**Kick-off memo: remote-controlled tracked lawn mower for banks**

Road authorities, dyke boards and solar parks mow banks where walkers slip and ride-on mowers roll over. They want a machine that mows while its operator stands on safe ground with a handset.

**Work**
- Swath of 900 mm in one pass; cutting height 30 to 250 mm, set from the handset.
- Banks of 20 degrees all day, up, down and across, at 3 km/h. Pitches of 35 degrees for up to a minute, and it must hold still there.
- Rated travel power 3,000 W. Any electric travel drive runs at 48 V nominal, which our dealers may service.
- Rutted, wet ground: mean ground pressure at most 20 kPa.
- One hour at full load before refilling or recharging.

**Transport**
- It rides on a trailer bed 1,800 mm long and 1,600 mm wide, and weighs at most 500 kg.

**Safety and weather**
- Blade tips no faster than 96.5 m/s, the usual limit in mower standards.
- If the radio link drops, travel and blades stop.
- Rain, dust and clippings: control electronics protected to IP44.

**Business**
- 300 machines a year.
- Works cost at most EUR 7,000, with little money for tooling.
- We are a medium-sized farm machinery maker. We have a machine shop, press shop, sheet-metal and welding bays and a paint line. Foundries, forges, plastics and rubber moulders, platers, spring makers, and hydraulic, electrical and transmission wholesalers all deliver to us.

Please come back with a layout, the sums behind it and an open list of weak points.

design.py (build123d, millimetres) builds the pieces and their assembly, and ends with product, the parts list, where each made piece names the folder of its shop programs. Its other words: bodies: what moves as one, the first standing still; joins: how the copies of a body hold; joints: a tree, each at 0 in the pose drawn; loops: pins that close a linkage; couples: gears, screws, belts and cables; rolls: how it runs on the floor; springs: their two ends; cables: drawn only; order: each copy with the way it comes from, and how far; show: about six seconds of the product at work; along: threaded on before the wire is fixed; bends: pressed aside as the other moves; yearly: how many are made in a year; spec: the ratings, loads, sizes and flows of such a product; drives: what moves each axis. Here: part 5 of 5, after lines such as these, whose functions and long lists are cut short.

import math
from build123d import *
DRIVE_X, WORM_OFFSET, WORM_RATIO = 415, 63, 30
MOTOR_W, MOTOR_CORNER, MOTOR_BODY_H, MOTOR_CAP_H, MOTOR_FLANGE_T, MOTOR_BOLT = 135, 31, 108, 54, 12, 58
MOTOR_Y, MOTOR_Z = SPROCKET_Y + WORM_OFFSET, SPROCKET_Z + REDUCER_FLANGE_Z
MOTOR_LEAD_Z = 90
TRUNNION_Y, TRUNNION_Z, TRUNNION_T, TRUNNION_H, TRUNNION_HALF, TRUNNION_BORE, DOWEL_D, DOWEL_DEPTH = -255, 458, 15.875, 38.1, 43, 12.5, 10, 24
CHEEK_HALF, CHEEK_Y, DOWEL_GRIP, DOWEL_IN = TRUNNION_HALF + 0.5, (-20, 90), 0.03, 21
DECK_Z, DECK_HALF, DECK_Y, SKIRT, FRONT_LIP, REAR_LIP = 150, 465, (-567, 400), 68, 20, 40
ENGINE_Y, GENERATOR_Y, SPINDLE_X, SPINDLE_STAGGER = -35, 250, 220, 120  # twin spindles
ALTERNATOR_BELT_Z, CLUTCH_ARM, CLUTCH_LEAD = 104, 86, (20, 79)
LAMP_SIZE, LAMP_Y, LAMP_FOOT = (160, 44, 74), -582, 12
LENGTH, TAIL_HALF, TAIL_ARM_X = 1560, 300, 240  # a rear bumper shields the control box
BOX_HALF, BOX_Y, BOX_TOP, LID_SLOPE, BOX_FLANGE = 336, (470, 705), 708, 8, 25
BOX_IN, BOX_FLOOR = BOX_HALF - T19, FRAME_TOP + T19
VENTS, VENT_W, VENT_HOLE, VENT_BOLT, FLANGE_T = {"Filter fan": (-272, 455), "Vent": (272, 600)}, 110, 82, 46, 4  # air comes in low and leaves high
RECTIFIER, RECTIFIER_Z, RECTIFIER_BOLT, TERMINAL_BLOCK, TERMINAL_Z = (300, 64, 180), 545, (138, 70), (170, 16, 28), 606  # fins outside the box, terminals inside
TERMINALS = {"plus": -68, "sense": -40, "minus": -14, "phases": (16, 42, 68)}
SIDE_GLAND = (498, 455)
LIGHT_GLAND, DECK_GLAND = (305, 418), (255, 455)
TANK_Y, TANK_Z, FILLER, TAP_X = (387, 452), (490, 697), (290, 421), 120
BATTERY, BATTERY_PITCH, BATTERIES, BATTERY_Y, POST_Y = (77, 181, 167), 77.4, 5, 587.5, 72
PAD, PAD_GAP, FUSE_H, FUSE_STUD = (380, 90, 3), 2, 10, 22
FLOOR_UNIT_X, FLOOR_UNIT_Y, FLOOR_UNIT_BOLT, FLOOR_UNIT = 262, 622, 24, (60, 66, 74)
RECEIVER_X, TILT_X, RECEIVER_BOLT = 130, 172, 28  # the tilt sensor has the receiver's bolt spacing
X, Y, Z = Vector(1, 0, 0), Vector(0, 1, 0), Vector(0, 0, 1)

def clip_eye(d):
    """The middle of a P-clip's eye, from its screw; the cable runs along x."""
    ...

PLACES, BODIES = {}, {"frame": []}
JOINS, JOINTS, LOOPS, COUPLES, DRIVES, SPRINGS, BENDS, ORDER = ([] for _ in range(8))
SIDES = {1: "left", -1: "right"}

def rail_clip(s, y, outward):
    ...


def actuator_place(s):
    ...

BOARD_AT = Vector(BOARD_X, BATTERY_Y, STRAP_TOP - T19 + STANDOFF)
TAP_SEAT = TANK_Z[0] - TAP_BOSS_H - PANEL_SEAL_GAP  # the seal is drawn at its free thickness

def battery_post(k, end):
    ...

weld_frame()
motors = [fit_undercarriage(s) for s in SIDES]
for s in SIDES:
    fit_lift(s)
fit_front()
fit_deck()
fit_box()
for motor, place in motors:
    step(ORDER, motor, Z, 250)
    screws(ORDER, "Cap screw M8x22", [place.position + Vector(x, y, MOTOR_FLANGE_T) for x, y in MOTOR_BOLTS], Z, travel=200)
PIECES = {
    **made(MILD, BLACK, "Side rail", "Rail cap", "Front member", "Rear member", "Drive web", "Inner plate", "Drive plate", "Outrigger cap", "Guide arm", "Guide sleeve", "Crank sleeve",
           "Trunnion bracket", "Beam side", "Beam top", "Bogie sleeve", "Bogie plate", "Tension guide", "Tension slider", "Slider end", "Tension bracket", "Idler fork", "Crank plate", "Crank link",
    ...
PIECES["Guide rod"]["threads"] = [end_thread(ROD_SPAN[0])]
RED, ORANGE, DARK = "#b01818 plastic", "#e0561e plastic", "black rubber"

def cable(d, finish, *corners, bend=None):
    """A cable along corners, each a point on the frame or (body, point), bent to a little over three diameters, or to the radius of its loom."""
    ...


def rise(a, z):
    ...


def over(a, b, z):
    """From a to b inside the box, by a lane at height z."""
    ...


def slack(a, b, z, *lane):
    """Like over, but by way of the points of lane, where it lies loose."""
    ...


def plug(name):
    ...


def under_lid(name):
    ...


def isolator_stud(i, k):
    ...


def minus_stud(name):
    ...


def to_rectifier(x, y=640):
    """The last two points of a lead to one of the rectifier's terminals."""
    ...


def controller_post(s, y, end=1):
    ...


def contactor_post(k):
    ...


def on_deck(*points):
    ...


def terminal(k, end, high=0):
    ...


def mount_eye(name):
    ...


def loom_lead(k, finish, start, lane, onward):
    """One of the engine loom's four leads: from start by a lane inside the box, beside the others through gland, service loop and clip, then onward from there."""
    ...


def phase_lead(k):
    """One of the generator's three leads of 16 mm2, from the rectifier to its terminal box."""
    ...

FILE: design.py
def side_cables(s):
    side, (gy, gz), (lx, lz), high = SIDES[s], SIDE_GLAND, LIGHT_GLAND, MOTOR_Z + MOTOR_LEAD_Z
    face, phase, hall = MOTOR_Y - MOTOR_W / 2 + 2, controller_post(s, 0, -1), controller_post(s, -36, -1)
    lift, lamps, gearbox = plug("lift " + side), plug("lamps"), (actuator_place(s) * Pos(0, -41, -20)).position
    (inner, _, low), outer = (rail_clip(s, 0, -1) * Pos(clip_eye(5))).position, (rail_clip(s, 0, 1) * Pos(clip_eye(5))).position.X
    lamp_back, (front, rear), case = LAMP_Y + LAMP_SIZE[1] / 2, (TRUNNION_Y + y for y in CHEEK_Y), side + " actuator"
    return [
        cable(11, ORANGE, (s * DRIVE_X, face - 4, high), (s * DRIVE_X, gy, high), (s * DRIVE_X, gy, gz - 3), (s * 288, gy, gz - 3), (phase.X, phase.Y, gz - 3), phase),
        cable(4, DARK, (s * (DRIVE_X - 21), face, high), (s * (DRIVE_X - 21), gy, high), (s * (DRIVE_X - 21), gy, gz + 6), (s * 310, gy, gz + 6), (hall.X, hall.Y, gz + 14), hall),
        cable(4, DARK, *over(plug(side + " drive"), controller_post(s, -36), 634)),
        cable(5, DARK, lift, (lift.X, lift.Y, 622), (s * 228, 508, 622), (s * 228, 508, lz), (s * (lx - 4), 508, lz), (s * (lx - 4), 422, lz), (inner, 422, low), (inner, 85, low),
              (case, (inner, 85, low + 35)), (case, (gearbox.X, gearbox.Y, low + 35)), (case, gearbox)),
        cable(5, DARK, lamps, (lamps.X, lamps.Y, 632), (s * 236, 520, 632), (s * 236, 520, lz), (s * (lx + 4), 520, lz), (s * (lx + 4), 434, lz), (outer, 434, low), (outer, rear + 24, low), (outer, rear + 8, low + 6),
              (outer, front - 8, low + 6), (outer, front - 24, low), (outer, -596, low), (s * 380, -596, low), (s * 340, -596, 405), (s * 270, -596, 405), (s * 234, -530, 440), (s * 233, -530, 535), (s * 233, lamp_back, 535)),
    ]

# Supplies and what hangs on them:
# 48 V, 160 A at peak: four 12 V 20 Ah batteries in series, and the generator through the rectifier (three leads of 16 mm2, 73 A each; 90 A out). The rectifier carries the motors' load.
#   It reads the pack's own current at the shunt of the minus bar and its temperature by a probe on a post, and charges it with 6 A at most, to 56 V less 0.07 V a kelvin, and not over 45 C.
#   From the 175 A terminal fuse 25 mm2 cable runs through the isolator and the contactor to both controllers, and back by the minus bar. Each controller feeds its motor (37 A rated,
#   80 A peak) by an orange lead of 3 x 6 mm2; a thin lead of seven cores reads the Hall sensors and lifts the brake (0.5 A), which springs on when the controller stops or loses its supply.
# 12 V: the fifth battery, charged by the engine's own coil through the starter cable. Its 150 A fuse feeds the starter, and an earth cable returns from the engine block. Its 30 A fuse
#   feeds the control board through the isolator's second pole. There a 30 A master relay feeds a blade fuse and relays for each of: left lift and right lift (4 A, fuse 7.5 A, two relays
#   each), blade clutch (4 A, 7.5 A), lamps (3 A, 5 A), starter solenoid and governor (7.5 A), contactor coil (2 A). One more relay cuts the ignition. The minus bar joins both supplies.
#   Each actuator's lead also brings back its position: the processor halts the one that leads by 2 mm, and both if one stalls. The engine's lead carries the governor's speed command.
# 5 V, 0.2 A: from the board's regulator, for its processor, the receiver, the tilt sensor and the potentiometers. Speed, direction and enable go to each controller by a four-core lead.
# Above 25 degrees the processor allows travel only nose downhill, or at a creep back to gentler ground; without the tilt sensor's signal it stops the tracks.
# The stop button lies in the supply of all relay coils: pressed, master relay and contactor open, the lift stops, the clutch brakes the blades and the ignition is earthed.
# The fan runs while the isolator is on: 35 m3/h carry off the controllers' 105 W at 9 K, and any gas from the batteries. The rectifier's 150 W go out by its own fins.
# The voltmeter, which reads the 12 V battery, and the lamp switch plug into the board. The lid's leads lie loose, so that it lifts 250. The fuel hose runs from the tap to the engine's pump.
# Loom, generator leads and fuel hose each hang in a loop between the box, or the tank for the hose, and a clip on the engine mount, long enough for the lowest cut.
# Cables end in crimped ring lugs or plugs and the hose in two clamps, none of them drawn
PACK_PLUS, PACK_MINUS, SERVICE_MINUS = terminal(0, 1, FUSE_H), terminal(3, 1), terminal(4, 1)
STARTER_STUD, BOARD_STUD = (battery_post(4, -1) + Vector(k * FUSE_STUD, 0, FUSE_H + 6) for k in (-1, 1))
LOOM_Y, LOOP_Y, LOOM_BEND = 545, 360, 30
HOSE_EYE, TAP_Z, CLUTCH_Z = mount_eye("fuel"), TAP_SEAT - 20, DECK_Z + CLUTCH_LEAD[1]
CABLES = [
    *(cable(9, DARK, *over(terminal(k, end), terminal(k + 1, end), 602)) for k, end in ((0, -1), (1, 1), (2, -1))),
    cable(9, RED, *slack(PACK_PLUS, isolator_stud(-1, -1), 612, (-110, 500), (190, 500))),
    cable(9, RED, *slack(isolator_stud(1, -1), contactor_post(-1), 612, (200, 486), (-150, 486))),
    *(cable(9, RED, *slack(contactor_post(1), controller_post(s, 0), z, *lane)) for s, z, lane in ((1, 650, ((230, 640),)), (-1, 652, ()))),
    *(cable(9, DARK, *over(minus_stud(side), controller_post(s, 36), 662)) for s, side in SIDES.items()),
    cable(9, DARK, *over(minus_stud("pack"), PACK_MINUS, 606)),
    cable(9, RED, *rise(contactor_post(-1), TERMINAL_Z + 14), (-190, 640, TERMINAL_Z + 14), *to_rectifier(TERMINALS["plus"])),
    cable(9, DARK, *rise(minus_stud("rectifier"), TERMINAL_Z + 14), (100, 600, TERMINAL_Z + 14), *to_rectifier(TERMINALS["minus"], 630)),
    cable(3, DARK, *rise((FLOOR_UNIT_X, FLOOR_UNIT_Y + 14, BOX_FLOOR + 22), TERMINAL_Z - 8), (230, 676, TERMINAL_Z - 8), (TERMINALS["sense"] + 20, 670, TERMINAL_Z - 8), *to_rectifier(TERMINALS["sense"], 670)),
    cable(3, DARK, terminal(2, 1), terminal(2, 1) + 20 * Z, *to_rectifier(TERMINALS["sense"] - 5, 668)),
    cable(5, RED, *slack(BOARD_STUD, isolator_stud(-1, 1), 622, (20, 530), (20, 570))),
    cable(5, RED, *slack(isolator_stud(1, 1), plug("supply"), 624, (-20, 590), (-20, 548))),
    cable(5, DARK, *over(SERVICE_MINUS, plug("supply"), 614)),
    cable(5, DARK, *over(SERVICE_MINUS, minus_stud("service"), 592)),
    *(cable(3, DARK, *slack(plug(name), under_lid(control), 645, (x, 620), (x, 590))) for name, control, x in (("stop", "Stop button", 170), ("switch", "Lamp switch", -190), ("meter", "Voltmeter", 40))),
    cable(3, DARK, *over(plug("fan"), (VENTS["Filter fan"][0] + 30, BOX_Y[1] - 18, VENTS["Filter fan"][1] + VENT_HOLE / 2 - 1), 600)),
    cable(3, DARK, *over(plug("receiver"), (RECEIVER_X, BATTERY_Y + 12, BOARD_AT.Z + 15), 606)),
    cable(3, DARK, *over(plug("tilt"), (TILT_X, BATTERY_Y, BOARD_AT.Z + 15), 606)),
    cable(2, DARK, *slack((RECEIVER_X, BATTERY_Y - 12, BOARD_AT.Z + 15), under_lid("Antenna"), 654, (60, 500), (-170, 500))),
    cable(4, DARK, *over(plug("contactor"), (-FLOOR_UNIT_X + 20, FLOOR_UNIT_Y - 22, BOX_FLOOR + FLOOR_UNIT[2]), 610)),
    *side_cables(1),
    *side_cables(-1),
    loom_lead(0, RED, STARTER_STUD, 642, lambda p: (p, (-235, 110, 330), (-235, 10, 330), (-191, 10, 330))),
    loom_lead(1, DARK, SERVICE_MINUS, 632, lambda p: ((p.X, 140, p.Z), (p.X, 140, 312), (-60, 140, 312), (-60, 105, 312))),
    loom_lead(2, DARK, plug("engine"), 638, lambda p: ((p.X, 152, p.Z), (p.X, 152, 350), (-40, 152, 350), (-40, 97, 350))),
    loom_lead(3, DARK, plug("clutch"), 627, lambda p: (p, (-188, 110, CLUTCH_Z), (-188, CLUTCH_LEAD[0], CLUTCH_Z), (-100, CLUTCH_LEAD[0], CLUTCH_Z), (-59.6, -2.2, CLUTCH_Z))),
    *(phase_lead(k) for k in range(3)),
    cable(10, DARK, (TAP_X + 26, FILLER[1], TAP_Z), (205, FILLER[1], TAP_Z), (205, 320, TAP_Z),
          *on_deck((HOSE_EYE.X, 320, HOSE_EYE.Z), HOSE_EYE - 30 * Y, (222, 150, 345), (222, ENGINE_Y - 250, 345))),
]

product = {
    "name": "Remote-controlled tracked slope mower, 900 mm cut",
    "yearly": 300,
    "pieces": PIECES,
    "bodies": BODIES,
    "joins": JOINS,
    "joints": JOINTS,
    "loops": LOOPS,
    "couples": COUPLES,
    "springs": SPRINGS,
    "drives": DRIVES,
    "rolls": {"along": [0, -1, 0], "wheels": []},  # it runs on two tracks that its sprockets drive, and no wheel touches the ground
    "bends": BENDS,
    "cables": CABLES,
    "order": ORDER,
    "show": [{"move": {"lift": 150}, "seconds": 1.5}, {"light": True, "seconds": 0.5}, {"move": {"lift": -20, "crankshaft": -720}, "seconds": 1.5},
             {"move": {"roll": 900, "left track": 540, "right track": 540, "crankshaft": -3600}, "seconds": 3, "steady": True}],
    "spec": {"size": [LENGTH, 1435, None], "grams": 406000, "volts": 48, "watts": 3000, "ip": 44},  # the IP number is an estimate for the control box alone
}
